**Kick-off memo: sewer inspection crawler**

Our survey crews need a tethered, wheeled crawler that carries a pan-and-tilt zoom camera on a lift through live sewers. Today they hire machines, and need one set for small pipes and another for large ones. We plan 200 a year.

**Pipes and access**
- Round pipes from 300 mm upwards. The lens must reach the pipe's centre from 300 to 600 mm.
- Crews change from one pipe size to another at the kerb, with hand tools.
- It goes down through a 600 mm manhole, hung by its nose. The nose must take 540 N along the machine, and 170 N upwards when somebody lifts it. A hook must also be able to catch the machine from above.
- At most 800 mm long without the trailing tether, and at most 30 kg, for two people.

**Driving**
- 20 m/min in pipes of 400 mm and over.
- It climbs 20 degrees while dragging 120 m of tether, about 60 N.

**Seeing**
- The view turns round the pipe wall without ever having to unwind, and swings at least 120 degrees to either side of straight ahead.
- The picture carries marks for judging the size of a defect. The driver also sees astern.
- The camera must not sink when the supply is cut.

**Our reel, which stays**
- 60 V DC, 250 W, with a stop button that cuts the supply.
- A 7 mm tether with two 1.5 mm² cores, which also carry data. It is rated for a pull of 2,450 N, and the crawler must stand that pull.

**Surroundings**
- Sewage, grit and hosing down. IP68, to 10 m of water.

**Money**
- Build cost of about €6,000 each, and no more than €10,000 for tooling. Processes and suppliers are open.

---

**What the brief asks in numbers**

1. **Drive torque.** At the 30 kg limit on 20 degrees, the pull is 30 × 9.81 × sin 20° + 60 = 161 N. On wheels of 90 mm radius that is 14.5 N m, or 7.2 N m a side.
2. **Pressure.** Ten metres of water is 1 bar. I fill hull and head with dry gas at 1 bar, so that the seals see little difference at full depth. On land the deck then carries 0.1 MPa × 360 × 79 mm = 2.8 kN, or 200 N on each of 14 M4 screws.
3. **Supply.** The tether's cores have 2 × 120 × 0.0175 / 1.5 = 2.8 ohm. At 4.2 A the crawler gets 48 V of the reel's 60 V. A converter in the hull makes 24 V from that.

**One chassis for two ranges of pipe**

4. **Wheels on wheels.** Air tyres of 180 × 48 mm roll well over debris, but make the crawler 315 mm wide, too wide for a 300 mm pipe. So each of six axles carries a ribbed wheel of 120 × 28 mm, and the four corner ones take an air wheel outside it. One M8 screw releases each air wheel. The width is then 226 mm over the axle nuts.
5. **Two motors, not six.** Two 112 mm motors end to end across the hull take 224 mm. With a 28 mm tyre at each end that is 280 mm, and the wheels' tops would already foul a 300 mm pipe. Six motors also cost more. I use one 42 mm gear motor a side, lengthwise. Side by side they need 84 mm, so one lies ahead of the middle axle and one behind, in a bay 72 mm wide.
6. **Gears along the side.** Mitre gears turn each middle axle. Axle gears and idlers of module 1.25 and 56 teeth have 70 mm centres, which sets the axles 140 mm apart and leaves 20 mm between the small wheels. All wheels of a side turn the same way.
7. **Loads kept off the gearbox.** The mitre pinion runs in its own 6804 bearing, which relieves the gearbox of its thrust and much of its side load. The motor gives 10 N m at 43 rpm. I rate a side at 9.5 N m against the 7.2 needed.
8. **Axles.** Each 15 mm stainless axle runs in one bearing in the hull and one in the side cover. Half the limit weight on one air wheel, 150 N, bends it by 150 × 65.5 mm = 9.8 N m at the outer bearing, or 30 MPa. The lip seals run on hardened sleeves that can be changed, because grit wears the track.

**Raising the camera without tipping it**

9. **A parallelogram.** A single arm would pitch the head, and the lamps with it, by 52 degrees over its travel. Two pairs of 300 mm links keep it level. From 2 to 54 degrees the lens goes from 105 to 338 mm above a flat floor.
10. **A worm on a cross shaft.** A lead screw would need a sliding seal in the grit, or a bellows. A turning shaft needs two lip seals, and the drive stays in the gas. Head and links, estimated at 3.9 and 1.3 kg, ask (3.9 × 0.3 + 1.3 × 0.15) × 9.81 = 13.4 N m. The motor's 2.5 N m through 30:1, at one-third efficiency, gives 25 N m. Two 60 N gas struts help.
11. **Holding.** The worm's lead angle is atan(1.5/18) = 4.8 degrees, which locks only if friction exceeds 0.083 × cos 20° = 0.08. Greased bronze can give less, and there is no brake.

**A head that never has to unwind**

12. **Pan.** The fork turns on a hollow shaft with an 18-way slip ring. The motor's 0.25 N m through 17:50 teeth gives 0.65 N m after losses. The 2.3 kg of fork and camera, even 10 mm off the axis, ask 0.23 N m plus seal friction.
13. **Tilt.** This needs no endless turning, so a flat cable coiled like a clock spring is enough. A pin stops the gear at 135 degrees each way, before the cable winds tight. The drive gives 0.4 N m; 0.8 kg at 10 mm asks 0.08 N m plus the seals' drag.
14. **Picture.** Two laser dots 58 mm apart give the scale. Four lamps and four LEDs light the pipe, and a small fixed camera looks astern.

**Pulling and hoisting**

15. **Tether.** A clamp and a wire bridle lead the pull to two M12 eyes, 1,225 N each. An uneven pull can put all 2,450 N on one: an M8 eye is rated for only 140 kg, or 1,373 N, an M12 eye for 340 kg, or 3,335 N. The bridle is shorter than the tether's loop, so the plug takes no pull.
16. **Nose hoop.** It is a stainless bar of 8 × 10 mm. Lifting with 170 N puts 85 N × 196 mm = 17 N m on each leg at its foremost screw hole, 140 MPa in bending against about 205 MPa yield. Lips on the brackets take this moment off the screws. A hinged bail on the side covers gives the hook its hold from above.

**Making 200 a year with little tooling**

- **Hull, deck, covers, links, carrier, fork and camera housing:** milled from 6061-T6, the side covers black anodised. A cast hull would spend the tooling money and still need every bearing seat machined.
- **Round parts:** turned, with aluminium for hubs and lamps and stainless steel for axles and pivots. The lip seals' tracks are 420, hardened and ground.
- **Gears:** hobbed in alloy steel for the wheels, and in brass and acetal for the head. Mitre gears and the worm wheel are bought.
- **Plain 2 mm plates and the bail's brackets:** laser cut.
- **Ribbed tyre:** moulded rubber, the one shaped part that needs a mould.
- **Bought:** motors, bearings, seals, struts, air tyres, cameras, converter, relays, slip ring and connectors.

**Cables**

- Leads between hull and deck have loops that let the deck rise 90 mm for plugging.
- The lift cable is 265 mm long; the raised lift needs 250 mm.

**Assembly and service**

1. Press bearings and idler pins into the hull; fit axles, mitre gears and motors.
2. Fit the spur gears, then slide on the side covers. Their bearings slide on the axles by hand, so a cover comes off without a puller.
3. Build the lift drive and boards on to the deck, plug in and close.
4. Build camera, fork and carrier as one head; pin it to the links.
5. Fit bail, hoop and wheels; fill with gas and test under water.

**Check against the brief**

- **Pipes from 300 mm, lens at the centre to 600 mm:** met by geometry: the lens stands 15 to 248 mm above the axles, and needs 54 mm at 300 and 173 mm at 600. How the slack lift cable lies in a 300 mm pipe is to be tested.
- **Changing at the kerb:** met, four screws.
- **600 mm manhole:** met; hung by the nose it measures about 377 mm corner to corner, without the cable's loop. Turning it into the pipe at the bottom is to be tested.
- **Length:** met, 714 mm to the end of the tether plug.
- **Mass:** not shown. The estimate is 25 kg, but a sum piece by piece comes nearer 28 kg; to be weighed, and the hull lightened if over 30 kg.
- **Speed:** met, 0.565 m × 43 = 24 m/min.
- **Slope:** torque met. Grip needs a friction of about 0.6; to be tested on wet pipe, where slime may call for softer tyres.
- **Endless pan, 120 degrees of tilt:** met, endless and 135.
- **Scale marks, view astern:** met.
- **Camera stays up:** to be tested, since vibration can make a worm creep; if so, the lift motor needs a brake.
- **Reel, 60 V and 250 W:** rests on a limit on the current, not yet proved. Without it the crawler would draw 60 × 4.2 = 252 W under rated load, and 384 W at peaks of 6.4 A. The main board holds the drive motors back to keep the crawler at 250 / 60 = 4.17 A, which costs pull when it is stuck. The limit must be set lower still, by its own error, before the first run on your reel. Whether the reel stands a peak until the limit acts is to be tested. Data share the cores through a modem; whether it suits your reel has to be asked.
- **Tether pull:** the eyes hold a straight pull that both share. A slanting or uneven pull, and the clamp's grip, are to be tested. One M8 eye alone would be past its 1,373 N; one M12 eye, rated for 3,335 N, holds the whole 2,450 N if the pull is straight. At 45 degrees it is rated for 2,354 N, so a slanting pull on one needs larger eyes.
- **Nose loads:** the hoop's bar takes the 170 N. The brackets' 10 mm feet, which that load twists, and the 540 N are to be tested. By sum, feet of 6 mm would yield: 85 N × 222 mm = 19 N m on 6 × 14 mm gives about 150 MPa of shear, against some 120 MPa. At 10 mm it is about 60 MPa. The lips' ends see 6 × 17.6 N m / (34 mm)² = 91 N/mm; 1.5 mm out on 2 mm that is 205 MPa, their yield, so they must be thicker.
- **Hook from above:** bail fitted; its strength and the angle at which the crawler hangs are to be tested.
- **IP68 at 10 m:** to be tested.
- **Sewage and grit:** not shown. Beside stainless steel, the bare aluminium of hull, wheels, lift and head needs anodising.
- **Cost and tooling:** not costed, so neither €6,000 nor €10,000 is shown; quotes must settle both. Two drive motors serve the cost, machining from solid and a single mould the tooling.

Weak spots still open:
- The side lamps' leads run unpotted into the carrier, so a flooded lamp could wet it. The stems must be potted.
- The fit of the mitre key's width needs proving, and its tolerance fixing.

One endangers people: the wheels have no brake, so with the supply cut on a slope the crawler can roll back on to someone in the manhole. The bay has only 7 mm left behind the front motor, too little for one, so two relays on the main board, which drop out with the supply, short both drive motors. A motor rolling at 43 rpm gives 24 × 43 / 50 = 20.6 V, enough to hold them in, so their coils are fed from the converter ahead of a diode, through which the motors can't feed back. Each motor slows by 7 rpm at 10 N m, from 50 to 43, so the weight's 4.5 N m a side on 20 degrees should then turn the wheels at only some 3 rpm, a creep of under 2 m/min; to be tested. That isn't a hold, so the hazard stays open: a brake needs a longer bay.

design.py (build123d, millimetres) builds the pieces and their assembly, and ends with product, the parts list, where each made piece names the folder of its shop programs. Its other words: bodies: what moves as one, the first standing still; joins: how the copies of a body hold; joints: a tree, each at 0 in the pose drawn; stops: copies that meet at the end of a range; loops: pins that close a linkage; couples: gears, screws, belts and cables; rolls: how it runs on the floor; cables: drawn only; order: each copy with the way it comes from, and how far; show: about six seconds of the product at work; along: threaded on before the wire is fixed; yearly: how many are made in a year; spec: the ratings, loads, sizes and flows of such a product; drives: what moves each axis; tools: tool points with their payload. Part 1 of 5:

FILE: design.py
"""Tethered sewer inspection crawler: six driven wheels, a parallelogram lift and a pan-and-tilt zoom camera.

Sizes of the chassis count from the middle axle (x forward, y left, z up), those of the head from the upper links' top pivot.
"""
import math
from copy import deepcopy

from build123d import *


X, Y, Z = Vector(1, 0, 0), Vector(0, 1, 0), Vector(0, 0, 1)
BOTH = (1, -1)

# ---------------------------------------------------------------- standards
PITCH = {2: 0.4, 2.5: 0.45, 3: 0.5, 4: 0.7, 5: 0.8, 6: 1, 8: 1.25, 12: 1.75}  # ISO metric coarse
FINE_PITCH = 1  # ISO metric fine, M8 to M30
CLEARANCE = {2: 2.4, 2.5: 2.9, 3: 3.4, 4: 4.5, 5: 5.5, 6: 6.6, 8: 9}  # ISO 273
COUNTERBORE = {2: 4.4, 2.5: 5.3, 3: 6.2, 4: 7.5, 5: 9.5}
CAP_HEAD = {2: 3.8, 2.5: 4.5, 3: 5.5, 4: 7, 5: 8.5, 6: 10}  # ISO 4762
BUTTON_HEAD = {4: (7.6, 2.2), 5: (9.5, 2.75), 6: (10.5, 3.3)}  # ISO 7380
PAN_HEAD = {2: (4, 1.6), 6: (12, 4.6)}  # ISO 7045
HEX_KEY = {2: 1.5, 2.5: 2, 3: 2.5, 4: 3, 5: 4, 6: 5, 8: 6}
KEYWAY = {3: (1.8, 1.4), 4: (2.5, 1.8), 5: (3, 2.3)}  # DIN 6885: depth in shaft and hub
GROOVE = {1.5: (2, 1.15), 2: (2.7, 1.55)}  # O-ring cord: groove width and depth
B6002, B6802, B6804 = (15, 32, 9), (15, 24, 5), (20, 32, 7)  # ISO 15 ball bearings
B71901, B708 = (12, 24, 6), (8, 22, 7)  # ISO 15 angular contact bearings
SEAL_15, SEAL_22, SEAL_25 = (15, 26, 7), (22, 32, 7), (25, 40, 7)  # DIN 3760 lip seals, on hardened and ground tracks
X_RING, X_GLAND = (15.6, 1.78), (18.2, 2.6)  # AS 568-016 in a rotary gland, squeezed 10%
CLIP_15, CLIP_20 = (14.3, 1, 1.1, 3.6), (19, 1.2, 1.3, 4)  # DIN 471: groove, thickness, slot, lug
LEAD = 0.5  # lead-in of bores and shaft ends
TIGHT, END_PLAY, SLIDE = 0.01, 0.15, 0.04  # a pressed seat is so much under size; end play of a link; what comes off a shaft that slides or runs
BOARD = 1.6

# ---------------------------------------------------------------- hull and deck
HULL_NOSE, HULL_TAIL, HULL_Y, HULL_Z, HULL_EDGE = 213, -210, 62, 45, 2.5
CHIN, TAIL_BEVEL, BROW_Z, BROW_X = 17, 8, 37, 191
DECK_Z, DECK_FLAT, DECK_Y, DECK_SLOPE, DECK_TAIL = 55, 44, 57, 30, -208
CRADLE_X, CRADLE_R, CRADLE_Z, CRADLE_BLEND, CRADLE_EDGE = 173, 42, 21, 4, 1.5
LUG_Y, LUG_R, LUG_FOOT, STRUT_FOOT = 32, 6, 46, (179, 62)
BAY_TAIL, BAY_NOSE, BAY_Y, BAY_FLOOR, BAY_R = -194, 159, 36, -37, 12
DECK_SPIGOT, SINK = 2, 4.5
DECK_NOSE_SCREW = 168
DECK_SCREWS = [(x, s * DECK_FLAT) for x in (-190, -102, -35, 35, 97, 158) for s in BOTH] + [(DECK_NOSE_SCREW, 0), (-203, 0)]
COVER_X, COVER_Z, COVER_T, COVER_CHIN, COVER_R = 205, 42, 4, 12, 8
BOSS_D, BOSS_Y = 42, 81
COVER_ROW = 35.5
BAIL_SCREWS = (35, 97, 113)  # the bail's pivot lies between them
COVER_SCREWS = [(s * x, z) for s in BOTH for x, z in ((35, -COVER_ROW), (105, -COVER_ROW), (190, 22), (190, -22))]
WAIST_SCREWS = [(s * x, COVER_ROW) for s in BOTH for x in BAIL_SCREWS]
TETHER_AT, REAR_CAMERA_AT, HULL_VALVE_AT, TOW_EYE_AT = (0, -8), (0, 26), (-24, 26), (44.5, 0)  # y, z on the tail

# ---------------------------------------------------------------- wheel drive
AXLE_PITCH, AXLE_D = 140, 15
AXLE_SEAT = AXLE_D - 0.02  # outside the collar: gear, outer bearing, sleeve and wheel slide on by hand
AXLES, IDLERS = (AXLE_PITCH, 0, -AXLE_PITCH), (AXLE_PITCH / 2, -AXLE_PITCH / 2)
SPUR_M, SPUR_TEETH, SPUR_Y, SPUR_W, BACKLASH, FINE_BACKLASH = 1.25, 56, 49.5, 10, 0.08, 0.06
GEAR_HOLES, GEAR_HUB, GEAR_SHIM = (15, 43), 25, (15.05, 21, 1)
CASE_Y, CASE_R, CASE_WAIST = 48, 37.2, 12.5
INNER_BEARING_Y, OUTER_BEARING_Y = CASE_Y - B6002[2], 63
AXLE_WAY_Y = BAY_Y - 3  # the bores behind the inner bearings run out through the bay's round corners
SLEEVE_Y = OUTER_BEARING_Y + B6002[2]
IDLER_PIN, IDLER_PIN_Y, IDLER_BUSH = (10, 26), 38, (10, 14, 10)
MITRE_M, MITRE_TEETH, MITRE_FACE, MITRE_BACK, MITRE_HUB, MITRE_BORE, MITRE_SET = 1.5, 24, 8, 29, 28, 12, 25
MOTOR_Y, MOTOR_X, MOTOR_D, MOTOR_L, MOTOR_PCD, MOTOR_PILOT = 6, 40, 42, 112, 35, 25
MOUNT_T, MOUNT_Z, MOUNT_SCREW_Z = 10, 19, 10
PINION_SEAT, PINION_PLATE_Y, PINION_SCREWS, SPIGOT = 21.5, 29, [(0, s * 23) for s in BOTH], 2  # the pinion's bearing lies so far from the cones' apex
ANVIL_WAY = 23  # through the pinion plate: an anvil backs the bearing's inner ring while the pinion is pressed in
MOUNT_SCREWS = [(a * (MOTOR_X - MOUNT_T / 2), b * MOUNT_SCREW_Z) for a in BOTH for b in BOTH]
MOTOR_SCREWS = [(a * MOTOR_PCD / 8**0.5, b * MOTOR_PCD / 8**0.5) for a in BOTH for b in BOTH]
GEAR_KEY_Y, MITRE_KEY_Y, WHEEL_KEY_Y, SHORT_KEY, WHEEL_KEY = 56, 28, 92, 12, 18

# ---------------------------------------------------------------- wheels
TYRE_R, TYRE_W, TYRE_Y, TREAD, TREAD_PITCHES = 90, 48, 133, 2.5, 26
RIM_R, RIM_WELL, RIM_W, RIM_T, RIM_BORE, RIM_PCD, VALVE_ANGLE = 52.5, 41, 23, 1.5, 35, 62, 135
SMALL_R, SMALL_Y, SMALL_W, SMALL_SEAT, SMALL_RIBS, RIB_DEPTH = 60, 72, 28, 90, 36, 4
HUB_FLANGE, HUB_BOSS, HUB_RECESS, HUB_FACE, HUB_FLOOR, HUB_Y = 98, 40, 78, 82, 104, 108
DISC_Y, DISC_PCD, DISC_SEAT_Y = 97, 66, 100
HUB_HOLES = (17, 59)
ADAPTOR_D, ADAPTOR_FLANGE, CAP_T, RIM_SPACER = 76, 11, 2.5, 6
DRIVE_PCD, DRIVE_PIN, DRIVE_PIN_SEAT = 32.5, (4, 10), 5.5  # two pins of the air wheel's adaptor stand in the hub's four holes
NUT_THREAD, NUT_D, NUT_L, NUT_FLATS = 14, 25, 9, 22
AXLE_END, DRIVE_AXLE_END = HUB_FLOOR + NUT_L - 0.5, HUB_FLOOR - 0.5  # short of the nut's and the washer's face, so that these clamp hub, sleeve, bearing and gear to the collar
HUB_SCREW, AXLE_WASHER = 30, (6.6, 22, 2)
HUB_SCREW_REACH = HUB_SCREW - (TYRE_Y + RIM_T - AXLE_END)
WHEEL_TURN = 4 * 360 / SPUR_TEETH

# ---------------------------------------------------------------- lift
LINK, LIFT, LIFT_LOW, LIFT_HIGH = 300, 40, 2, 54
LOWER_FOOT, OFFSET = (-81, 71), (34, -16)
UPPER_FOOT = (LOWER_FOOT[0] - OFFSET[0], LOWER_FOOT[1] - OFFSET[1])
LOWER_W, LOWER_Y, LOWER_OUT, LOWER_HUB_Y = 28, 58, 65, 46
LOWER_CRANKS = ((6, 30), (64, 76), (14, 36))  # where the inner face rises twice, and the outer one
UPPER_W, UPPER_Y, UPPER_FOOT_Y, LINK_T, UPPER_CRANK, ARCH_R = 24, 33, 44, 8, (22, 70), 18.5
PIVOT_D, BUSH_D, BUSH_FLANGE, COLLAR_D, PIVOT_CAP = 10, 12, 18, 16, (18, 2.5)
SQUARE, SQUARE_PLAY = 10, 0.1  # the play comes off the lift shaft; each end screw clamps its link to the shoulder
STRUT_AT, STRUT_Y, STRUT_L, STRUT_STROKE, STRUT_TUBE, STRUT_EYE = 125, 50, 265, 100, 128, 6
STRUT_SEAT = UPPER_Y + LINK_T
BRACKET_Y, BRACKET_R, BRACKET_FOOT, BRACKET_SCREWS = 33, 11, 8, (-141, -157)
HOUSING_TAIL, HOUSING_NOSE, HOUSING_Y, HOUSING_Z, HOUSING_STEP, HOUSING_BROW = -119, 43, 32, 107, 81, -6
HOUSING_FLANGE, HOUSING_EDGE, HOUSING_BOSS_R, HOUSING_BOSS_Y, GLAND_AT = 4, 2.5, 16, 43, (7, 94)
HOUSING_SCREWS = [(x, s * y) for x, y in ((-123.5, 20), (-48, 36.5), (8, 34), (47.5, 12)) for s in BOTH]
WORM_M, WORM_D, WHEEL_TEETH, WHEEL_W, WORM_L = 1.5, 18, 30, 14, 26
WORM_Z = LOWER_FOOT[1] - (WORM_D + WORM_M * WHEEL_TEETH) / 2
WHEEL_ROOM, LIFT_BEARING_Y = 14, 29
CRADLE_TAIL, CRADLE_NOSE, CRADLE_Y, WORM_ROOM, FLANGE_T = -109, -52, 23, (-100, -60), 6
TROUGH_Z, WORM_SHIM = 27, (16, 21.9, 0.5)  # the worm runs in grease; the shim is picked to preload its bearings
CRADLE_SCREWS = [(x, s * 19) for x in (-98, -67) for s in BOTH]
CRADLE_COUNTERBORE, CRADLE_SINK = 8, 5  # DIN 974 for M4
FLANGE_SCREWS = [(a * 19, WORM_Z + b * 10) for a in BOTH for b in BOTH]
LIFT_MOTOR_D, LIFT_MOTOR_L, LIFT_MOTOR_PILOT = 32, 78, 16
LIFT_MOTOR_SCREWS = [(a * 9.2, b * 9.2) for a in BOTH for b in BOTH]

# ---------------------------------------------------------------- carrier and lamps
ROLL_Z, CARRIER_Y, CARRIER_BACK, CARRIER_FRONT, NECK_D, NECK_X = -82, 31, 20, 57, 50, 69
POD_X, POD_T, POD_TOP, LAMP_AT, LOBE_R, EAR_Y, EAR_R, POD_ARCH = 85, 5, 19, (31, -7), 22, 54, 4.5, 60
POD_SCREWS = [(s * y, z) for y, z in ((EAR_Y, LAMP_AT[1]), (18, 13.5), (32, -24.8)) for s in BOTH] + [(0, -18)]
LED_D, LED_L, LAMP_GLASS, SIDE_GLASS = 21, 17, (24, 2), (28, 2)
BLANKS, BLANK_Z, SIDE_BLANK = [(x, s * 19) for x in (10, 64) for s in BOTH], 17, (35, 6)
BACK_X, BACK_BLOCK, BACK_BLOCK_Z, BACK_ROOM, BACK_FLOOR = 1, -10, -13, 22, 3
ROOM_TOP, LEDGE_X, LEDGE_Z, WELL_X, WELL_Y = 9, 29, -39, 54, 12
BACK_ROW = 27.5
BACK_SCREWS = [(s * BACK_ROW, z) for z in (10, -24, -60) for s in BOTH] + [(BACK_ROW * math.sin(a), ROLL_Z - BACK_ROW * math.cos(a)) for a in map(math.radians, (60, -60, 0))]
SOCKET_Z = -1
SIDE_LAMP, SIDE_LAMP_X, SIDE_LAMP_D, SIDE_LAMP_L, STEM_X, STEM_D = (71, -51), 38, 34, 54, 47, 10
LAMP_TAIL_D, LAMP_TAIL_L, LAMP_SEAT, STEM_SET_Y = 18, 20, 7, 26
BEZEL_Z, BEZEL_FLATS = 44, (33.4, 6)
STEM_STUB, LAMP_WIRE, BEZEL_THREAD = 9, -4.5, 30
ROLL_M, ROLL_PINION, ROLL_TEETH, ROLL_GEAR_X, ROLL_GEAR_W = 0.8, 17, 50, 12, 4
ROLL_MOTOR_Z = ROLL_Z + ROLL_M * (ROLL_PINION + ROLL_TEETH) / 2
SMALL_MOTOR_D, SMALL_MOTOR_SCREW, SMALL_MOTOR_SHAFT, ROLL_PLATE_T, ROLL_PLATE_SCREW = 16, 6, 9.5, 2, 17
ROLL_PLATE_HOLE = 2.7  # ISO 273 fine: these two holes set the roll gears' centres
ROLL_SHAFT_X, ROLL_SHOULDER, ROLL_FLANGE, ROLL_PCD, GAS_HOLE_X = 9, 61, (46, 4), 35, 45
SLIP_RING, SLIP_RING_X, SLIP_SET_X, SPINDLE, SPINDLE_X = (12.5, 26), 11, 32, (6, 5), 6.5  # drum; spindle and its flats
ARM_STANDOFF, MAGNET, MAGNET_R, HALL = 10, (3, 2), 16, (5, 4.5, 1.6)  # the torque arm carries the switch that finds the pan's zero

# ---------------------------------------------------------------- fork and camera
FORK_BACK, FORK_HUB, FORK_R, FORK_SPREAD, FORK_SEAM, FORK_IN, ARM_R, ARM_X = 70, 114, 47, 9, 45.5, 36, 27.5, 174
HUB_SLOPE, FORK_BELLY = (95, 36), 39
FORK_TAIL_SCREW = 73
FORK_SCREWS = [(x, s * 23.5) for x in (79, 121, ARM_X) for s in BOTH] + [(ARM_X + 23.5, 0), (FORK_TAIL_SCREW, 0)]
FORK_SCREW_Y, FORK_ROOM, FORK_ROOM_X, FORK_ROOM_Y = 47.3, 17.5, 79, 50.6
TILT_X, TILT, TILT_RANGE = 174, 4, 135
TILT_M, TILT_PINION, TILT_IDLER, TILT_TEETH, TILT_GEAR_Y, TILT_GEAR_W = 1, 18, 27, 30, 45.7, 4.5
TILT_IDLERS = [TILT_X - TILT_M * (TILT_TEETH + k * TILT_IDLER) / 2 for k in (3, 1)]
TILT_MOTOR_X, TILT_MOTOR_Y, WIRE_X = TILT_IDLERS[0] - TILT_M * (TILT_IDLER + TILT_PINION) / 2, 40.5, 82.5
STOP_R, STOP_PIN, STOP_HOLE, STOP_GROOVE = 10.6, (4, 6), (4.1, 4), (4.2, 2)  # a pin in the right cover runs in the tilt gear
TILT_BEARING_Y, TRUNNION_Y, TRUNNION_FLANGE, TRUNNION_SCREW, TRUNNION_SINK = 39.5, 28, (17.5, 2), 3, 2.5
TRUNNION_RING, TRUNNION_THREAD, TRUNNION_BORE, DRUM_SLOT = 11, 10, 6, (2.5, 4.7)
TRUNNION_D = B6802[0] - 0.02  # the trunnions slide through their bearings as they are screwed home
TRUNNION_HOLE, TRUNNION_COUNTERBORE = 2.7, 4.8  # ISO 273 fine: these two screws drive the tilt
CAMERA_BACK, CAMERA_Y, CAMERA_Z, CAMERA_BEVEL, FLANGE_X, FACE_BACK, FACE_X = -52, 34, 29, 8, 4, 18, 30
FACE_Y, FACE_Z, FACE_R, FACE_FLAT, FACE_SLOPE, FACE_SEAT = 35.5, 48.5, 60.5, 25, 30, 21
FACE_SCREWS = [(a * y, b * z) for y, z in ((31.5, 12), (31.5, 33), (8, 44)) for a in BOTH for b in BOTH]
LEDS, LASER_Z, LED_GLASS, LED_LIP = [(a * 15.5, b * 32.5) for a in BOTH for b in BOTH], 29, (9.5, 2), 2
LENS_GLASS, LENS_OPENING, LENS_LIP = (42, 3), 36, 2.6
CUSHION, CUSHION_ROOM = (37, 42, 0.5), 0.4  # a flat gasket between window and lip takes up the scatter of the glass
LASER, LASER_NOSE = (7, 12), (6, 3)
RETAINER, RETAINER_SCREWS = (51, 49, 2), [(a * 19.5, b * 19) for a in BOTH for b in BOTH]
LIGHT_GUIDE = (7, 10)  # from each LED to its glass
RECESS_X, LENS_PLATE_T, ZOOM, LENS_D, CAMERA_VALVE_Z = 11, 2, (32, 42, 56), 30, -35.5
PLATE_SCREWS = [(a * 20, b * 25.5) for a in BOTH for b in BOTH]
ZOOM_SCREWS = [(a * 12.5, b * 17.5) for a in BOTH for b in BOTH]

# ---------------------------------------------------------------- hoop, bail and tail
HOOP_Y, HOOP_Z, HOOP_BOW, HOOP_BAR = 74, -13, 364, (8, 10)
HOOP_FOOT_SCREWS, HOOP_LEG_SCREWS = (41, 55), (230, 242)
HOOP_FOOT_T, HOOP_LEG_T, HOOP_BRACKET_H, HOOP_START = 10, 5, 14, HULL_NOSE + 1  # lifting by the hoop twists the feet
HOOP_GROOVE = 3  # its lips take the moment when the nose is lifted by the hoop
BAIL_PIVOT, BAIL_Y, BAIL_BOW, BAIL_BAR, BAIL_NOSE, BAIL_PLATE = (72, 69), 74.5, -190, (6, 12), 15, 5
BAIL_STOP = (-12, -9.5)
BAIL_SWING = 180 - 2 * math.degrees(math.atan(BAIL_STOP[1] / BAIL_STOP[0]))
ANCHOR_AT, ANCHOR_D, ANCHOR_L, ANCHOR_EXIT = (-524, -70), 18, 120, 36
CLAMP_AT, CLAMP_TURN, CLAMP_D, CLAMP_L, CLAMP_ROW, CLAMP_SCREWS = (-580, 2), -25, 26, 64, 8, (11, 25, 39, 53)
CLAMP_BORE, CLAMP_SEAT, ROPE_D, ROPE_STOP = 6.5, 5, 3, (6.5, 20)  # the bore squeezes the 7 mm tether; a rope's swaged stop lies so deep
TOW_THREAD, TOW_RING = (12, 20.5), (42, 12)  # DIN 580 M12: its shank, and the eye's mean diameter and wire

# ---------------------------------------------------------------- electronics
MAIN_BOARD, MAIN_BOARD_X, MAIN_STANDOFF = (108, 62), 99, 6
MAIN_HOLES = [(a * 49, b * 26) for a in BOTH for b in BOTH]
MAIN_PLUGS = {"supply": (-40, 24), "left motor": (23, 24), "right motor": (9, 24), "left encoder": (33, -26), "right encoder": (20, -26), "lift motor": (-49, 10),
              "lift sensor": (-49, -8), "head": (-33, -26), "modem": (-11, -26), "rear camera": (6, -26)}
BRIDGE_AT, GAP_PAD = (16, 6), (22, 14, MAIN_STANDOFF)  # the pad leads the drive bridges' heat into the deck
RELAY, RELAYS_AT = (14, 13, 9.5), [(8, -10), (24, -10)]  # they short the drive motors when the supply is cut
BRICK, BRICK_X = (58, 37, 13), -158
BRICK_HOLES = [(a * 23.6, b * 13.1) for a in BOTH for b in BOTH]
FILTER, FILTER_X = (28, 48, 16), -176
MODEM, MODEM_X, DESICCANT, DESICCANT_X, PACK_Z = (64, 36, 14), -140, (60, 36, 12), -74, -2
HEAD_BOARD, HEAD_BOARD_Z, HEAD_STANDOFF = (42, 46), -15, 6
HEAD_HOLES = [(a * 17, b * 18) for a in BOTH for b in BOTH]
HEAD_PLUGS = {"slip ring": (0, -19), "pod lamps": (-11, -11), "pan zero": (0, -11), "side lamps": (11, -11), "link": (-9, -3.5), "pan motor": (9, -3.5)}
ARM_BOARD, ARM_BOARD_X, ARM_HOLES = (28, 32), 128, [(9, s * 11) for s in BOTH]
ARM_PLUGS = {"slip ring": (-8, -5.5), "tilt motor": (-8, 9.5), "camera": (8, 0)}
LED_PLUGS, LASER_FEEDS = {"flat cable": (8.5, -27), "zoom": (-8.5, -26)}, [(-21, s * 9.5) for s in BOTH]


# ================================================================ features
def side(y):
    return Plane.XZ.offset(-y)


def front(x):
    return Plane.YZ.offset(x)


def level(z):
    return Plane.XY.offset(z)


def spots(points, way):
    """Places for holes or screws, their z along way (out of the work)."""
    return [Plane(tuple(p), z_dir=way).location for p in points]


def polar(r, degrees):
    return r * math.cos(math.radians(degrees)), r * math.sin(math.radians(degrees))


def circle_of(pcd, count, start=0):
    return [polar(pcd / 2, start + 360 * k / count) for k in range(count)]


def stepped(start, *steps, ends=(LEAD, LEAD)):
    """Radius and place along a row of diameters, each given as (diameter, where it ends), with a chamfer at both ends (negative in a bore)."""
    line, z = [], start
    for d, to in steps:
        line += [(d / 2, z), (d / 2, to)]
        z = to
    (r0, z0), (r1, z1), (a, b) = line[0], line[-1], ends
    first = [(r0 - a, z0), (r0, z0 + abs(a))] if a else line[:1]
    last = [(r1, z1 - abs(b)), (r1 - b, z1)] if b else line[-1:]
    return first + line[1:-1] + last


def bored(start, *steps, ends=(LEAD, LEAD)):
    return stepped(start, *steps, ends=(-ends[0], -ends[1]))


def half_section(outside, inside=None):
    """The half section of a turned piece, to revolve about z."""
    inside = inside or [(0, outside[0][1]), (0, outside[-1][1])]
    with BuildSketch(Plane.XZ) as section:
        Polygon(*outside, *inside[::-1], align=None)
    return section.sketch


class Bore(BasePartObject):
    """A stepped hole from z = 0 down; each step is (diameter, depth), and lead is the chamfer at its mouth."""

    def __init__(self, *steps, lead=0):
        wall = [(r, -z) for r, z in bored(0, *steps, ends=(lead, 0))]
        outline = Wire.make_polygon([(r, 0, z) for r, z in [(0, 0), *wall, (0, wall[-1][1])]])
        super().__init__(Solid.revolve(Face(outline), 360, Axis.Z), mode=Mode.SUBTRACT)


def tap_drill(size, pitch=None):
    return round(size - (pitch or PITCH[size]), 2 if size < 3 else 1)


def thread_depth(size, reach, pitch=None):
    return round(reach + 1.5 * (pitch or PITCH[size]) + 0.1, 1)


def tapped(size, reach, pitch=None, under=()):
    """A blind thread for a screw whose tip comes so deep; under: the steps above it."""
    deep = thread_depth(size, reach, pitch)
    Bore(*under, (size, deep), (tap_drill(size, pitch), thread_depth(size, deep, pitch)))


def counterbored(size, sink, through):
    Bore((COUNTERBORE[size], sink), (CLEARANCE[size], through))


def countersunk(size, through):
    Bore((CLEARANCE[size], through), lead=(2.24 * size - CLEARANCE[size]) / 2)


def seal_groove(outline, grow, cord, plane):
    """The groove of an O-ring that runs round an outline; the plane's z points out of the face."""
    width, depth = GROOVE[cord]
    extrude(plane * outline(grow + width / 2).cut(outline(grow - width / 2)), amount=depth, dir=-plane.z_dir, mode=Mode.SUBTRACT)


def shaft_keyway(shaft, width, length, middle):
    with BuildSketch() as slot:
        SlotOverall(length, width, rotation=90)
    extrude(front(shaft / 2 - KEYWAY[width][0]) * Pos(0, middle) * slot.sketch, amount=width, dir=X, mode=Mode.SUBTRACT)


def hub_keyway(bore, width):
    Box(bore / 2 + KEYWAY[width][1], width, 400, align=(Align.MIN, Align.CENTER, Align.CENTER), mode=Mode.SUBTRACT)


def relief(size):
    """Diameter and width of the undercut behind a fine thread."""
    return size - 1.4 * FINE_PITCH, 1.5 * FINE_PITCH


def lighten(d, pcd, face, deep):
    with Locations(*[(x, y, face) for x, y in circle_of(pcd, 6, 30)]):
        Bore((d, deep))


def flank(module, count, backlash):
    """Radius and half angle at the root, foot, middle and tip of a 20 degree involute tooth."""
    pitch, involute = module * count / 2, lambda a: math.tan(a) - a
    base, root, tip = pitch * math.cos(math.radians(20)), pitch - 1.25 * module, pitch + module
    foot = max(base, root + 0.1 * module)
    half = lambda r: (math.pi / 2 - backlash / module) / count + involute(math.radians(20)) - involute(math.acos(min(base / r, 1)))
    return [(r, math.degrees(half(r))) for r in (root, foot, (foot + tip) / 2, tip)]


def teeth(module, count, backlash=BACKLASH):
    """The outline of a spur gear, with a tooth on +x."""
    root, foot, middle, tip = flank(module, count, backlash)
    edges = []
    for k in range(count):
        on = lambda p, s, k=k: polar(p[0], 360 * k / count + s * p[1])
        edges += [
            Edge.make_line(on(root, -1), on(foot, -1)),
            Edge.make_three_point_arc(on(foot, -1), on(middle, -1), on(tip, -1)),
            Edge.make_three_point_arc(on(tip, -1), on(tip, 0), on(tip, 1)),
            Edge.make_three_point_arc(on(tip, 1), on(middle, 1), on(foot, 1)),
            Edge.make_line(on(foot, 1), on(root, 1)),
            Edge.make_line(on(root, 1), on(root, -1, k + 1)),
        ]
    return Face(Wire(edges))


# ================================================================ outlines that pieces and their seals share
def rounded(x0, x1, half, radius, grow=0):
    with BuildSketch() as outline:
        with Locations(((x0 + x1) / 2, 0)):
            RectangleRounded(x1 - x0 + 2 * grow, 2 * (half + grow), radius + grow)
    return outline.sketch


def bay(grow=0):
    return rounded(BAY_TAIL, BAY_NOSE, BAY_Y, BAY_R, grow)


def gear_case(grow=0):
    with BuildSketch() as outline:
        with Locations(*[(x, 0) for x in AXLES + IDLERS]):
            Circle(CASE_R + grow)
        fillet([v for v in outline.vertices() if abs(v.Y) > 5], CASE_WAIST - grow)
    return outline.sketch


def deck_window(grow=0):
    tail, waist, nose, wide, slim = CRADLE_TAIL - 2, CRADLE_NOSE + 16, 35, CRADLE_Y + 1, LIFT_MOTOR_D / 2 + 1.5
    skew = grow * math.tan(math.pi / 8)
    half = [(tail - grow, wide + grow), (waist + skew, wide + grow), (waist + wide - slim + skew, slim + grow), (nose + grow, slim + grow)]
    with BuildSketch() as outline:
        Polygon(*half, *[(x, -y) for x, y in half[::-1]], align=None)
        inward = lambda v: abs(abs(v.Y) - slim - grow) < 0.01 and v.X < 0
        hollow = [v for v in outline.vertices() if inward(v)]
        fillet([v for v in outline.vertices() if not inward(v)], 4.5 + grow)
        fillet([v for v in outline.vertices() if any((Vector(v) - Vector(h)).length < 0.01 for h in hollow)], 10 - grow)
    return outline.sketch


CROWN_Z = (LAMP_AT[0] ** 2 + LAMP_AT[1] ** 2 - (POD_TOP - LOBE_R) ** 2) / (2 * (LAMP_AT[1] - POD_TOP + LOBE_R))  # centre of the arc that touches both lobes
CROWN_R = POD_TOP - CROWN_Z


def pod_outline():
    y, z = LAMP_AT
    ty, tz = y * CROWN_R / (CROWN_R - LOBE_R), CROWN_Z + (z - CROWN_Z) * CROWN_R / (CROWN_R - LOBE_R)
    with BuildSketch() as outline:
        with BuildLine():
            ThreePointArc((-ty, tz), (0, POD_TOP), (ty, tz))
            for s in BOTH:
                ThreePointArc((s * ty, tz), (s * (y + LOBE_R), z), (s * y, z - LOBE_R))
            Line((-y, z - LOBE_R), (y, z - LOBE_R))
        make_face()
        with Locations((0, ROLL_Z)):
            Circle(POD_ARCH, mode=Mode.SUBTRACT)
        with Locations((EAR_Y, z), (-EAR_Y, z)):
            Circle(EAR_R)
        fillet([v for v in outline.vertices() if abs(v.X) > y + 15 and abs(v.Y - z) > 2], 3.5)
    return outline.sketch


def lamp_room(grow=0):
    y, z = LAMP_AT
    with BuildSketch() as outline:
        with Locations((0, z)):
            Rectangle(2 * y, 7 + 2 * grow)
        with Locations((y, z), (-y, z)):
            Circle(LED_D / 2 + 0.1 + grow)
        fillet([v for v in outline.vertices() if abs(v.X) < y and abs(v.Y - z) > 1], 6 - grow)
    return outline.sketch


def carrier_outline():
    with BuildSketch() as outline:
        with Locations((0, ROLL_Z)):
            Rectangle(2 * CARRIER_Y, POD_TOP - ROLL_Z + 1, align=(Align.CENTER, Align.MIN))
            Circle(CARRIER_Y)
        with Locations((0, CROWN_Z)):
            Circle(CROWN_R, mode=Mode.INTERSECT)
    return outline.sketch


def back_room(grow=0):
    with BuildSketch() as outline:
        with Locations((0, ROLL_Z)):
            Rectangle(2 * (BACK_ROOM + grow), ROOM_TOP - ROLL_Z + grow, align=(Align.CENTER, Align.MIN))
            Circle(BACK_ROOM + grow)
        fillet([v for v in outline.vertices() if v.Y > 0], 4.5 + grow)
    return outline.sketch


def fork_section():
    with BuildSketch() as outline:
        SlotOverall(2 * (FORK_R + FORK_SPREAD), 2 * FORK_R)
    return outline.sketch


def arm_outline():
    with BuildSketch() as outline:
        with Locations((FORK_BACK, 0)):
            Rectangle(ARM_X - FORK_BACK, 2 * ARM_R, align=(Align.MIN, Align.CENTER))
        with Locations((ARM_X, 0)):
            Circle(ARM_R)
    return outline.sketch


def arm_room(grow=0):
    with BuildSketch() as outline:
        with Locations((FORK_ROOM_X - grow, 0)):
            Rectangle(TILT_X - FORK_ROOM_X + grow, 2 * (FORK_ROOM + grow), align=(Align.MIN, Align.CENTER))
        with Locations((TILT_X, 0)):
            Circle(FORK_ROOM + grow)
        fillet([v for v in outline.vertices() if v.X < FORK_HUB], 7 + grow)
    return outline.sketch


def face_outline(grow=0):
    with BuildSketch() as outline:
        Rectangle(2 * (FACE_Y + grow), 3 * FACE_Z)
        for s in BOTH:
            with Locations((0, s * (FACE_Z - FACE_R))):
                Circle(FACE_R + grow, mode=Mode.INTERSECT)
        fillet(outline.vertices(), 6 if grow == 0 else 14 + grow)
    return outline.sketch


def disc(diameter):
    return lambda grow=0: Sketch([Face(Wire.make_circle(diameter / 2 + grow))])


# ================================================================ chassis
def deck_section(half, bottom):
    drop = (half - DECK_FLAT) * math.tan(math.radians(DECK_SLOPE))
    edge = [(half, bottom), (half, DECK_Z - drop), (DECK_FLAT, DECK_Z)]
    with BuildSketch() as section:
        Polygon(*edge, *[(-y, z) for y, z in edge[::-1]], align=None)
    return section.sketch


def make_hull():
    brow = HULL_NOSE - (HULL_NOSE - BROW_X) * (HULL_Z - BROW_Z) / (DECK_Z - BROW_Z)
    with BuildPart() as hull:
        with BuildSketch(Plane.XZ):
            Polygon((HULL_TAIL, TAIL_BEVEL - HULL_Z), (HULL_TAIL + TAIL_BEVEL, -HULL_Z), (HULL_NOSE - CHIN, -HULL_Z), (HULL_NOSE, CHIN - HULL_Z),
                    (HULL_NOSE, BROW_Z), (brow, HULL_Z), (HULL_TAIL, HULL_Z), align=None)
        extrude(amount=HULL_Y, both=True)
        chamfer([e for f in hull.faces().filter_by(Axis.Y) for e in f.edges()], HULL_EDGE)
        # cheeks, level with the deck
        with BuildSketch(Plane.XZ, mode=Mode.PRIVATE) as cheek:
            Polygon((CRADLE_X, HULL_Z), (brow, HULL_Z), (BROW_X, DECK_Z), (CRADLE_X, DECK_Z), align=None)
        sloped = extrude(front(CRADLE_X) * deck_section(HULL_Y - HULL_EDGE, HULL_Z), amount=HULL_NOSE - CRADLE_X, dir=X, mode=Mode.PRIVATE)
        add(extrude(cheek.sketch, amount=HULL_Y, both=True, mode=Mode.PRIVATE) & sloped)
        # cradle for the lowered head
        with BuildPart(mode=Mode.SUBTRACT) as cradle:
            with BuildSketch(front(CRADLE_X)):
                with Locations((0, CRADLE_Z)):
                    Circle(CRADLE_R)
                    Rectangle(2 * CRADLE_R, DECK_Z, align=(Align.CENTER, Align.MIN))
            extrude(amount=HULL_NOSE - CRADLE_X)
            fillet(cradle.faces().sort_by(Axis.X)[0].edges().sort_by(Axis.Z)[:-1], CRADLE_BLEND)
        with BuildSketch(front(HULL_NOSE)):  # its mouth is bevelled
            with Locations((0, CRADLE_Z)):
                Circle(CRADLE_R + CRADLE_EDGE)
                Rectangle(2 * (CRADLE_R + CRADLE_EDGE), DECK_Z, align=(Align.CENTER, Align.MIN))
        extrude(amount=-2 * CRADLE_EDGE, taper=45, mode=Mode.SUBTRACT)
        # lugs for the gas struts
        for s in BOTH:
            with BuildSketch(side(s * LUG_Y)):
                with Locations(STRUT_FOOT):
                    Circle(LUG_R)
                    Rectangle(2 * LUG_R, STRUT_FOOT[1] - LUG_FOOT, align=(Align.CENTER, Align.MAX))
            extrude(amount=CRADLE_R - LUG_Y, dir=s * Y)
        with BuildPart():  # the cutters' radii under the lugs
            with Locations((CRADLE_X, 0, LUG_FOOT)):
                Box(2 * LUG_R, 2 * CRADLE_R, 4.5, align=(Align.MIN, Align.CENTER, Align.MAX))
                Box(2 * LUG_R, 2 * LUG_Y, 4.5, align=(Align.MIN, Align.CENTER, Align.MAX), mode=Mode.SUBTRACT)
            with BuildPart(mode=Mode.SUBTRACT) as pocket:
                with BuildSketch(front(CRADLE_X)):
                    with Locations((0, LUG_FOOT)):
                        RectangleRounded(2 * CRADLE_R, 20, 4.5, align=(Align.CENTER, Align.MAX))
                extrude(amount=2 * LUG_R)
                fillet(pocket.faces().sort_by(Axis.X)[0].edges(), CRADLE_BLEND)
        # motor bay
        extrude(level(HULL_Z) * bay(), amount=HULL_Z - BAY_FLOOR, dir=-Z, mode=Mode.SUBTRACT)
        seal_groove(bay, 3, 2, level(HULL_Z))
        with Locations(*[(x, y, HULL_Z) for x, y in DECK_SCREWS + [(x, s * DECK_FLAT) for x in BRACKET_SCREWS for s in BOTH]]):
            tapped(4, 7)
        # gear cases
        for s in BOTH:
            face = Plane((0, s * HULL_Y, 0), x_dir=X, z_dir=s * Y)
            extrude(face * gear_case(), amount=HULL_Y - CASE_Y, dir=-s * Y, mode=Mode.SUBTRACT)
            seal_groove(gear_case, 2.3, 1.5, face)
            wall = CASE_Y - BAY_Y
            with Locations(*spots([(x, s * CASE_Y, 0) for x in AXLES], s * Y)):
                Bore((B6002[1] - TIGHT, B6002[2]), (27, CASE_Y - AXLE_WAY_Y), lead=LEAD)
            with Locations(*spots([(x, s * CASE_Y, 0) for x in IDLERS], s * Y)):
                Bore((IDLER_PIN[0] - TIGHT, CASE_Y - IDLER_PIN_Y), (8, wall), lead=LEAD)
            with Locations(*spots([(x, s * CASE_Y, z) for x, z in MOUNT_SCREWS], s * Y)):
                counterbored(4, SINK, wall)
            with Locations(*spots([(x, s * HULL_Y, z) for x, z in COVER_SCREWS + WAIST_SCREWS], s * Y)):
                tapped(4, 8)
            with Locations(*spots([(STRUT_FOOT[0], s * CRADLE_R, STRUT_FOOT[1])], s * Y)):
                Bore((5, CRADLE_R - LUG_Y))
        with Locations(*spots([(HULL_NOSE, s * y, HOOP_Z) for y in HOOP_FOOT_SCREWS for s in BOTH], X)):
            tapped(5, 10)
        # tail: tether socket M20 x 1.5, rear camera M16 x 1.5, gas valve and towing eyes
        for size, at in ((20, TETHER_AT), (16, REAR_CAMERA_AT), (5, HULL_VALVE_AT)):
            with Locations(*spots([(HULL_TAIL, *at)], -X)):
                Bore((size, BAY_TAIL - HULL_TAIL + (size == 5) * 0.5))
        with Locations(*spots([(HULL_TAIL, s * TOW_EYE_AT[0], TOW_EYE_AT[1]) for s in BOTH], -X)):
            tapped(*TOW_THREAD)
    return hull.part


def make_deck():
    under = HULL_Z - DECK_SPIGOT
    with BuildPart() as deck:
        extrude(front(DECK_TAIL) * deck_section(DECK_Y, HULL_Z), amount=CRADLE_X - 0.2 - DECK_TAIL, dir=X)
        extrude(level(HULL_Z) * bay(-0.1), amount=DECK_SPIGOT, dir=-Z)
        chamfer(deck.faces().sort_by(Axis.Z)[0].edges(), LEAD)
        extrude(level(DECK_Z) * deck_window(), amount=DECK_Z - under, dir=-Z, mode=Mode.SUBTRACT)
        seal_groove(deck_window, 3, 1.5, level(DECK_Z))
        with Locations(*[(x, y, DECK_Z) for x, y in DECK_SCREWS]):
            counterbored(4, SINK, DECK_Z - HULL_Z)
        with Locations((DECK_NOSE_SCREW, 0, DECK_Z)):  # the foremost counterbore is open to the cradle
            Box(COUNTERBORE[4], COUNTERBORE[4], SINK, align=(Align.MIN, Align.CENTER, Align.MAX), mode=Mode.SUBTRACT)
        with Locations(*[(x, s * DECK_FLAT, DECK_Z) for x in BRACKET_SCREWS for s in BOTH]):
            Bore((CLEARANCE[4], DECK_Z - HULL_Z))
        with Locations(*[(x, y, DECK_Z) for x, y in HOUSING_SCREWS]):
            tapped(3, 6)
        with Locations(*spots([(MAIN_BOARD_X + x, y, under) for x, y in MAIN_HOLES] + [(BRICK_X + x, y, under) for x, y in BRICK_HOLES], -Z)):
            tapped(3, 7)
    return deck.part


def make_side_cover():
    """Built on the hull's side face: x along the hull, y down, z outward."""
    boss = BOSS_Y - HULL_Y
    with BuildPart() as cover:
        with BuildSketch() as plate:
            Rectangle(2 * COVER_X, 2 * COVER_Z)
            chamfer(plate.vertices().group_by(Axis.Y)[-1], COVER_CHIN)
            fillet(plate.vertices().group_by(Axis.Y)[0], COVER_R)
        extrude(amount=COVER_T)
        with Locations(*[(x, 0) for x in AXLES]):
            Cylinder(BOSS_D / 2, boss, align=(Align.CENTER, Align.CENTER, Align.MIN))
        with Locations(*spots([(x, 0, 0) for x in AXLES], -Z)):
            Bore((B6002[1] - TIGHT, SLEEVE_Y + 0.1 - HULL_Y), (28, boss), lead=LEAD)
        with Locations(*[(x, 0, boss) for x in AXLES]):
            Bore((SEAL_22[1], SEAL_22[2] + 0.4), lead=LEAD)
        with Locations(*spots([(x, 0, 0) for x in IDLERS], -Z)):
            Bore((IDLER_PIN[0], IDLER_PIN_Y + IDLER_PIN[1] + 0.3 - HULL_Y))
        with Locations(*[(x, -z, COVER_T) for x, z in COVER_SCREWS + WAIST_SCREWS]):
            countersunk(4, COVER_T)
    return cover.part


def make_motor_mount():
    """Built about the motor's axis; the motor's face lies on z = 0."""
    with BuildPart() as mount:
        with Locations((0, MOTOR_Y)):
            Box(2 * MOUNT_Z, 2 * BAY_Y - 0.1, MOUNT_T, align=(Align.CENTER, Align.CENTER, Align.MIN))
        chamfer(mount.edges().filter_by(Axis.Z), 1)
        with Locations(*spots([(0, 0, 0)], -Z)):
            Bore((MOTOR_PILOT + 0.02, MOUNT_T), lead=LEAD)
        with Locations(*[(x, y, MOUNT_T) for x, y in MOTOR_SCREWS]):
            counterbored(4, SINK, MOUNT_T)
        with Locations(*[(x, y, MOUNT_T) for x, y in PINION_SCREWS]):
            tapped(4, 6)
        for s in BOTH:
            with Locations(*spots([(k * MOUNT_SCREW_Z, MOTOR_Y + s * (BAY_Y - 0.05), MOUNT_T / 2) for k in BOTH], s * Y)):
                tapped(4, 6.5)
    return mount.part


PINION_PLATE_T = MOTOR_X - MOUNT_T - PINION_SEAT


def make_pinion_plate():
    """Lies on the motor mount at z = 0, centred in the motor's pilot bore. Its bearing takes the mitre pinion's tooth force and thrust off the gearbox."""
    with BuildPart() as plate:
        Box(2 * MOUNT_Z, 2 * PINION_PLATE_Y, PINION_PLATE_T, align=(Align.CENTER, Align.CENTER, Align.MIN))
        chamfer(plate.edges().filter_by(Axis.Z), 1)
        revolve(half_section(stepped(-SPIGOT, (MOTOR_PILOT - 0.01, 0), ends=(LEAD, 0))), Axis.Z)
        with Locations((0, 0, PINION_PLATE_T)):
            Bore((B6804[1] - TIGHT, B6804[2]), (27, B6804[2] + 0.5), (ANVIL_WAY, PINION_PLATE_T + SPIGOT), lead=LEAD)
        with Locations(*[(x, y, PINION_PLATE_T) for x, y in PINION_SCREWS]):
            counterbored(4, SINK, PINION_PLATE_T)
    return plate.part


def axle_line(end):
    """Collar, journals and wheel seat, which all axles share."""
    return [(AXLE_D, CASE_Y), (19, SPUR_Y), (AXLE_SEAT, end)]


NUT_THREAD_Y = HUB_FLOOR + 0.5


def make_axle():
    neck, wide = relief(NUT_THREAD)
    with BuildPart() as axle:
        seat = stepped(INNER_BEARING_Y, *axle_line(NUT_THREAD_Y - wide), ends=(LEAD, 0.4))
        revolve(half_section(seat + stepped(NUT_THREAD_Y - wide, (neck, NUT_THREAD_Y), (NUT_THREAD, AXLE_END), ends=(0, 0.7))), Axis.Z)
        with Locations((0, 0, AXLE_END)):
            tapped(8, HUB_SCREW_REACH)
        shaft_keyway(AXLE_D, 5, SHORT_KEY, GEAR_KEY_Y)
        shaft_keyway(AXLE_D, 5, WHEEL_KEY, WHEEL_KEY_Y)
    return axle.part


def make_drive_axle():
    with BuildPart() as axle:
        revolve(half_section(stepped(MITRE_KEY_Y - 7, (MITRE_BORE, MOTOR_Y + MITRE_BACK), *axle_line(DRIVE_AXLE_END), ends=(LEAD, 1))), Axis.Z)
        with Locations((0, 0, DRIVE_AXLE_END)):
            tapped(6, 10)
        shaft_keyway(MITRE_BORE, 4, SHORT_KEY, MITRE_KEY_Y)
        shaft_keyway(AXLE_D, 5, SHORT_KEY, GEAR_KEY_Y)
        shaft_keyway(AXLE_D, 5, WHEEL_KEY, WHEEL_KEY_Y)
    return axle.part


SLEEVE_TRACK = (SLEEVE_Y + 2, HUB_FACE - LEAD)


def make_seal_sleeve():
    """The hardened track of an axle's seal, which can be changed. Its cone leads the lips on, and its O-ring seals it to the axle."""
    (width, depth), (start, end), r = GROOVE[1.5], SLEEVE_TRACK, SEAL_22[0] / 2
    with BuildPart() as piece:
        outside = [(r - 1, SLEEVE_Y), (r, start), (r, end), (r - LEAD, HUB_FACE)]
        revolve(half_section(outside, bored(SLEEVE_Y, (AXLE_D + 2 * depth, SLEEVE_Y + width), (AXLE_D + 0.02, HUB_FACE), ends=(0, 0))), Axis.Z)
    return piece.part


def make_axle_nut():
    """Holds a corner's small wheel, with the air wheel on or off, and centres that wheel's adaptor."""
    with BuildPart() as nut:
        revolve(half_section(stepped(0, (NUT_D - SLIDE, NUT_L)), stepped(0, (NUT_THREAD, NUT_L), ends=(0, 0))), Axis.Z)
        with Locations(*[(0, s * (NUT_FLATS + NUT_D) / 2, HUB_Y - HUB_FLOOR) for s in BOTH]):
            Box(NUT_D, NUT_D, NUT_L, align=(Align.CENTER, Align.CENTER, Align.MIN), mode=Mode.SUBTRACT)
    return nut.part


GEAR_END = OUTER_BEARING_Y - GEAR_SHIM[2]


def make_axle_gear():
    with BuildPart() as gear:
        extrude(level(SPUR_Y) * teeth(SPUR_M, SPUR_TEETH), amount=SPUR_W, dir=Z)
        revolve(half_section(stepped(SPUR_Y, (GEAR_HUB, GEAR_END), ends=(0, LEAD))), Axis.Z)
        revolve(half_section(bored(SPUR_Y, (AXLE_D, GEAR_END))), Axis.Z, mode=Mode.SUBTRACT)
        hub_keyway(AXLE_D, 5)
        lighten(*GEAR_HOLES, SPUR_Y + SPUR_W, SPUR_W)
    return gear.part


def make_idler_gear():
    start, end = CASE_Y + 0.2, HULL_Y - 0.2
    with BuildPart() as gear:
        extrude(level(SPUR_Y) * teeth(SPUR_M, SPUR_TEETH), amount=SPUR_W, dir=Z)
        revolve(half_section(stepped(start, (22, end), ends=(0, 0))), Axis.Z)
        revolve(half_section(bored(start, (IDLER_BUSH[1], end))), Axis.Z, mode=Mode.SUBTRACT)
        lighten(*GEAR_HOLES, SPUR_Y + SPUR_W, SPUR_W)
    return gear.part


IDLER_SEAT, IDLER_JOURNAL = (IDLER_PIN[0] + TIGHT, CASE_Y), (IDLER_PIN[0] - SLIDE, IDLER_PIN_Y + IDLER_PIN[1])


def make_idler_pin():
    """Hardened and ground: a seat that is pressed into the hull, and the journal of the bush, whose end locates the cover."""
    with BuildPart() as pin:
        revolve(half_section(stepped(IDLER_PIN_Y, IDLER_SEAT, IDLER_JOURNAL)), Axis.Z)
    return pin.part


# ================================================================ wheels
def make_wheel_hub():
    with BuildPart() as hub:
        outside = stepped(SMALL_Y, (HUB_FLANGE, SMALL_Y + 2), (SMALL_SEAT, DISC_Y), (HUB_BOSS, HUB_Y))
        inside = bored(SMALL_Y, (HUB_RECESS, HUB_FACE), (AXLE_D, HUB_FLOOR), (NUT_D, HUB_Y))
        revolve(half_section(outside, inside), Axis.Z)
        hub_keyway(AXLE_D, 5)
        with Locations(*[(x, y, DISC_Y) for x, y in circle_of(DISC_PCD, 3)]):
            tapped(5, 7)
        with Locations(*[(x, y, HUB_Y) for x, y in circle_of(DRIVE_PCD, 4, 45)]):
            Bore((DRIVE_PIN[0] + 0.1, DRIVE_PIN[1] - DRIVE_PIN_SEAT + 0.5))
        lighten(*HUB_HOLES, DISC_Y, DISC_Y - HUB_FACE)
    return hub.part


def make_wheel_disc():
    with BuildPart() as cone:
        outside = [(HUB_FLANGE / 2, DISC_Y), (HUB_FLANGE / 2, DISC_Y + 3), (HUB_BOSS / 2 + 3, HUB_Y - 0.2)]
        revolve(half_section(outside, bored(DISC_Y, (HUB_BOSS + 0.1, HUB_Y - 0.2), ends=(LEAD, 0))), Axis.Z)
        with Locations(*[(x, y, HUB_Y) for x, y in circle_of(DISC_PCD, 3)]):
            counterbored(5, HUB_Y - DISC_SEAT_Y, HUB_Y - DISC_Y)
    return cone.part


def make_ribbed_tyre():
    start, end, lip, seat = SMALL_Y, SMALL_Y + SMALL_W, HUB_FLANGE / 2 + 0.2, SMALL_SEAT / 2 + 0.05  # room for the bond
    with BuildPart() as tyre:
        outside = stepped(start, (2 * SMALL_R, end), ends=(2, 2))
        inside = [(lip, start), (lip, start + 2), (seat, start + 2), (seat, DISC_Y), (lip, DISC_Y), (lip, end)]
        revolve(half_section(outside, inside), Axis.Z)
        with BuildSketch(level(start)):
            with PolarLocations(SMALL_R, SMALL_RIBS, start_angle=180 / SMALL_RIBS):
                Polygon((-RIB_DEPTH, -1.5), (1, -2.5), (1, 2.5), (-RIB_DEPTH, 1.5), align=None)
        extrude(amount=SMALL_W, dir=Z, mode=Mode.SUBTRACT)
    return tyre.part


ADAPTOR_FLOOR, DRIVE_PINS = TYRE_Y - 7, circle_of(DRIVE_PCD, 2, 45)


def make_rim_adaptor():
    """The air wheel's extension, which comes off with it; the hub screw clamps it to the small wheel's hub."""
    face, end = TYRE_Y - RIM_T, TYRE_Y + RIM_T
    with BuildPart() as adaptor:
        outside = stepped(HUB_Y, (HUB_BOSS, face - ADAPTOR_FLANGE), (ADAPTOR_D, face), (RIM_BORE - 0.3, end))
        revolve(half_section(outside, bored(HUB_Y, (NUT_D, ADAPTOR_FLOOR), (CLEARANCE[8], end), ends=(LEAD, 0))), Axis.Z)
        with Locations(*spots([(x, y, HUB_Y) for x, y in DRIVE_PINS], -Z)):
            Bore((DRIVE_PIN[0] - TIGHT, DRIVE_PIN_SEAT), (DRIVE_PIN[0] - 0.2, DRIVE_PIN_SEAT + 0.8))
        with Locations(*[(x, y, face) for x, y in circle_of(RIM_PCD, 4)]):
            Bore((6, ADAPTOR_FLANGE))
    return adaptor.part


CAP_D, CAP_NOTCH = RIM_BORE - 1, 5


def make_hub_screw():
    """The head's underside lies on z = 0; a pin spanner turns it by the notches in its rim."""
    with BuildPart() as screw:
        revolve(half_section(stepped(-HUB_SCREW, (8, -2.5), (6.2, 0), (CAP_D, CAP_T), ends=(1, LEAD))), Axis.Z)
        with Locations(*[(x, y, CAP_T) for x, y in circle_of(CAP_D, 3)]):
            Bore((CAP_NOTCH, CAP_T))
    return screw.part

def make_rim_half():
    """Pressed steel; the joint between the halves lies on z = 0."""
    inner, flare = RIM_WELL - RIM_T, RIM_W - 7
    with BuildPart() as rim:
        with BuildSketch(Plane.XZ) as section:
            Polygon((RIM_BORE / 2, 0), (RIM_WELL, 0), (RIM_WELL, flare), (RIM_WELL + 4, RIM_W - 3.5), (RIM_R, RIM_W - RIM_T), (RIM_R, RIM_W),
                    (RIM_WELL + 3.2, RIM_W - 2.1), (inner, flare + 0.6), (inner, RIM_T), (RIM_BORE / 2, RIM_T), align=None)
            fillet([v for v in section.vertices() if abs(v.X - inner) < 0.01 or abs(v.X - RIM_WELL - 3.2) < 0.01], 2.5)
        revolve(axis=Axis.Z)
        with Locations(*[(x, y, RIM_T) for x, y in circle_of(RIM_PCD, 4)]):
            Bore((CLEARANCE[6], RIM_T))
        with Locations(Rot(0, 0, VALVE_ANGLE) * Pos(RIM_WELL, 0, 0)):
            Box(12, 9, 21, mode=Mode.SUBTRACT)  # notch for the valve
    return rim.part


def tyre_section(drop):
    """Crown, shoulder and side wall, so far under the tread's face."""
    r, w = TYRE_R - drop, TYRE_W / 2
    with BuildSketch(Plane.XZ) as section:
        with BuildLine():
            ThreePointArc((r - 2.4, -14), (r, 0), (r - 2.4, 14))
            for s in BOTH:
                ThreePointArc((r - 2.4, s * 14), (r - 6, s * (w - 3.2 - drop / 3)), (TYRE_R - 14, s * (w - drop / 8)))
                ThreePointArc((TYRE_R - 14, s * (w - drop / 8)), (TYRE_R - 25, s * (w + 0.6 - drop / 8)), (RIM_R + 0.2, s * (RIM_W - RIM_T)))
                Polyline((RIM_R + 0.2, s * (RIM_W - RIM_T)), (RIM_WELL + 4.05, s * (RIM_W - 3.55)), (RIM_WELL, s * (RIM_W - 7.05)))
            Line((RIM_WELL, 7.05 - RIM_W), (RIM_WELL, RIM_W - 7.05))
        make_face()
    return section.sketch


def tube_section(wall):
    with BuildSketch(Plane.XZ) as section:
        with Locations(((RIM_WELL + TYRE_R - 6) / 2, 0)):
            RectangleRounded(TYRE_R - 6 - RIM_WELL - 2 * wall, TYRE_W - 10 - 2 * wall, 17 - wall)
    return section.sketch


def make_tyre():
    step = 360 / TREAD_PITCHES
    with BuildPart() as blocks:  # one pitch of the tread: a diamond on the crown, one each side, and the shoulder blocks
        with BuildSketch(front(TYRE_R - 14)):
            Polygon((-8.6, 0), (-1.5, -7), (1.5, -7), (8.6, 0), (1.5, 7), (-1.5, 7), align=None)
            for s in BOTH:
                Polygon((0, s * 11), (8.4, s * 19), (8.4, s * 26), (-8.4, s * 26), (-8.4, s * 19), align=None)
        extrude(amount=15, dir=X)
        with BuildSketch(front(TYRE_R - 14).rotated((0, 0, step / 2))):
            for s in BOTH:
                Polygon((0, s * 1), (8.6, s * 9), (0, s * 17), (-8.6, s * 9), align=None)
        extrude(amount=15, dir=Vector(*polar(1, step / 2)))
        revolve(Rot(0, 0, 180) * tyre_section(0), Axis.Z, mode=Mode.INTERSECT)
        bristles = [(TYRE_R - 8, 19, 52, 0), (TYRE_R - 10.5, 19, 25, step / 2)]  # left by the mould's vents
        with Locations(*[Rot(0, 0, turn) * Plane((r, 0, s * z), z_dir=(polar(1, lean)[1], 0, s * polar(1, lean)[0])).location for r, z, lean, turn in bristles for s in BOTH]):
            Box(1, 1, 9.5, align=(Align.CENTER, Align.CENTER, Align.MIN))
        revolve(Rot(0, 0, 180) * tube_section(-0.5), Axis.Z, mode=Mode.SUBTRACT)
    with BuildPart() as tyre:
        revolve(tyre_section(TREAD), Axis.Z)
        revolve(tube_section(0), Axis.Z, mode=Mode.SUBTRACT)
        revolve(half_section(stepped(-11, (2 * RIM_WELL + 20, 11), ends=(0, 0))), Axis.Z, mode=Mode.SUBTRACT)  # open between the beads
        add([deepcopy(block).rotate(Axis.Z, (k + 0.25) * step) for k in range(TREAD_PITCHES) for block in blocks.solids()])
    return tyre.part


def make_inner_tube():
    with BuildPart() as tube:
        revolve(tube_section(0.1), Axis.Z)
        revolve(tube_section(1.3), Axis.Z, mode=Mode.SUBTRACT)
    return tube.part


def make_tyre_valve():
    """Bent stem and cap; it leaves the tube at +x, and lies in the rim's dish between two screws, inside the tyre's side wall."""
    with BuildPart() as valve:
        with BuildLine() as stem:
            FilletPolyline((RIM_WELL + 0.7, 0, 5), (RIM_WELL - 9, 0, 6), (RIM_WELL - 13, -5, 13.5), radius=7)
        with BuildSketch(Plane(stem.line @ 0, z_dir=stem.line % 0)):
            Circle(3.2)
        sweep()
        with BuildSketch(Plane(stem.line @ 1, z_dir=stem.line % 1)):
            RegularPolygon(4.8, 6)
        extrude(amount=9)
    return valve.part
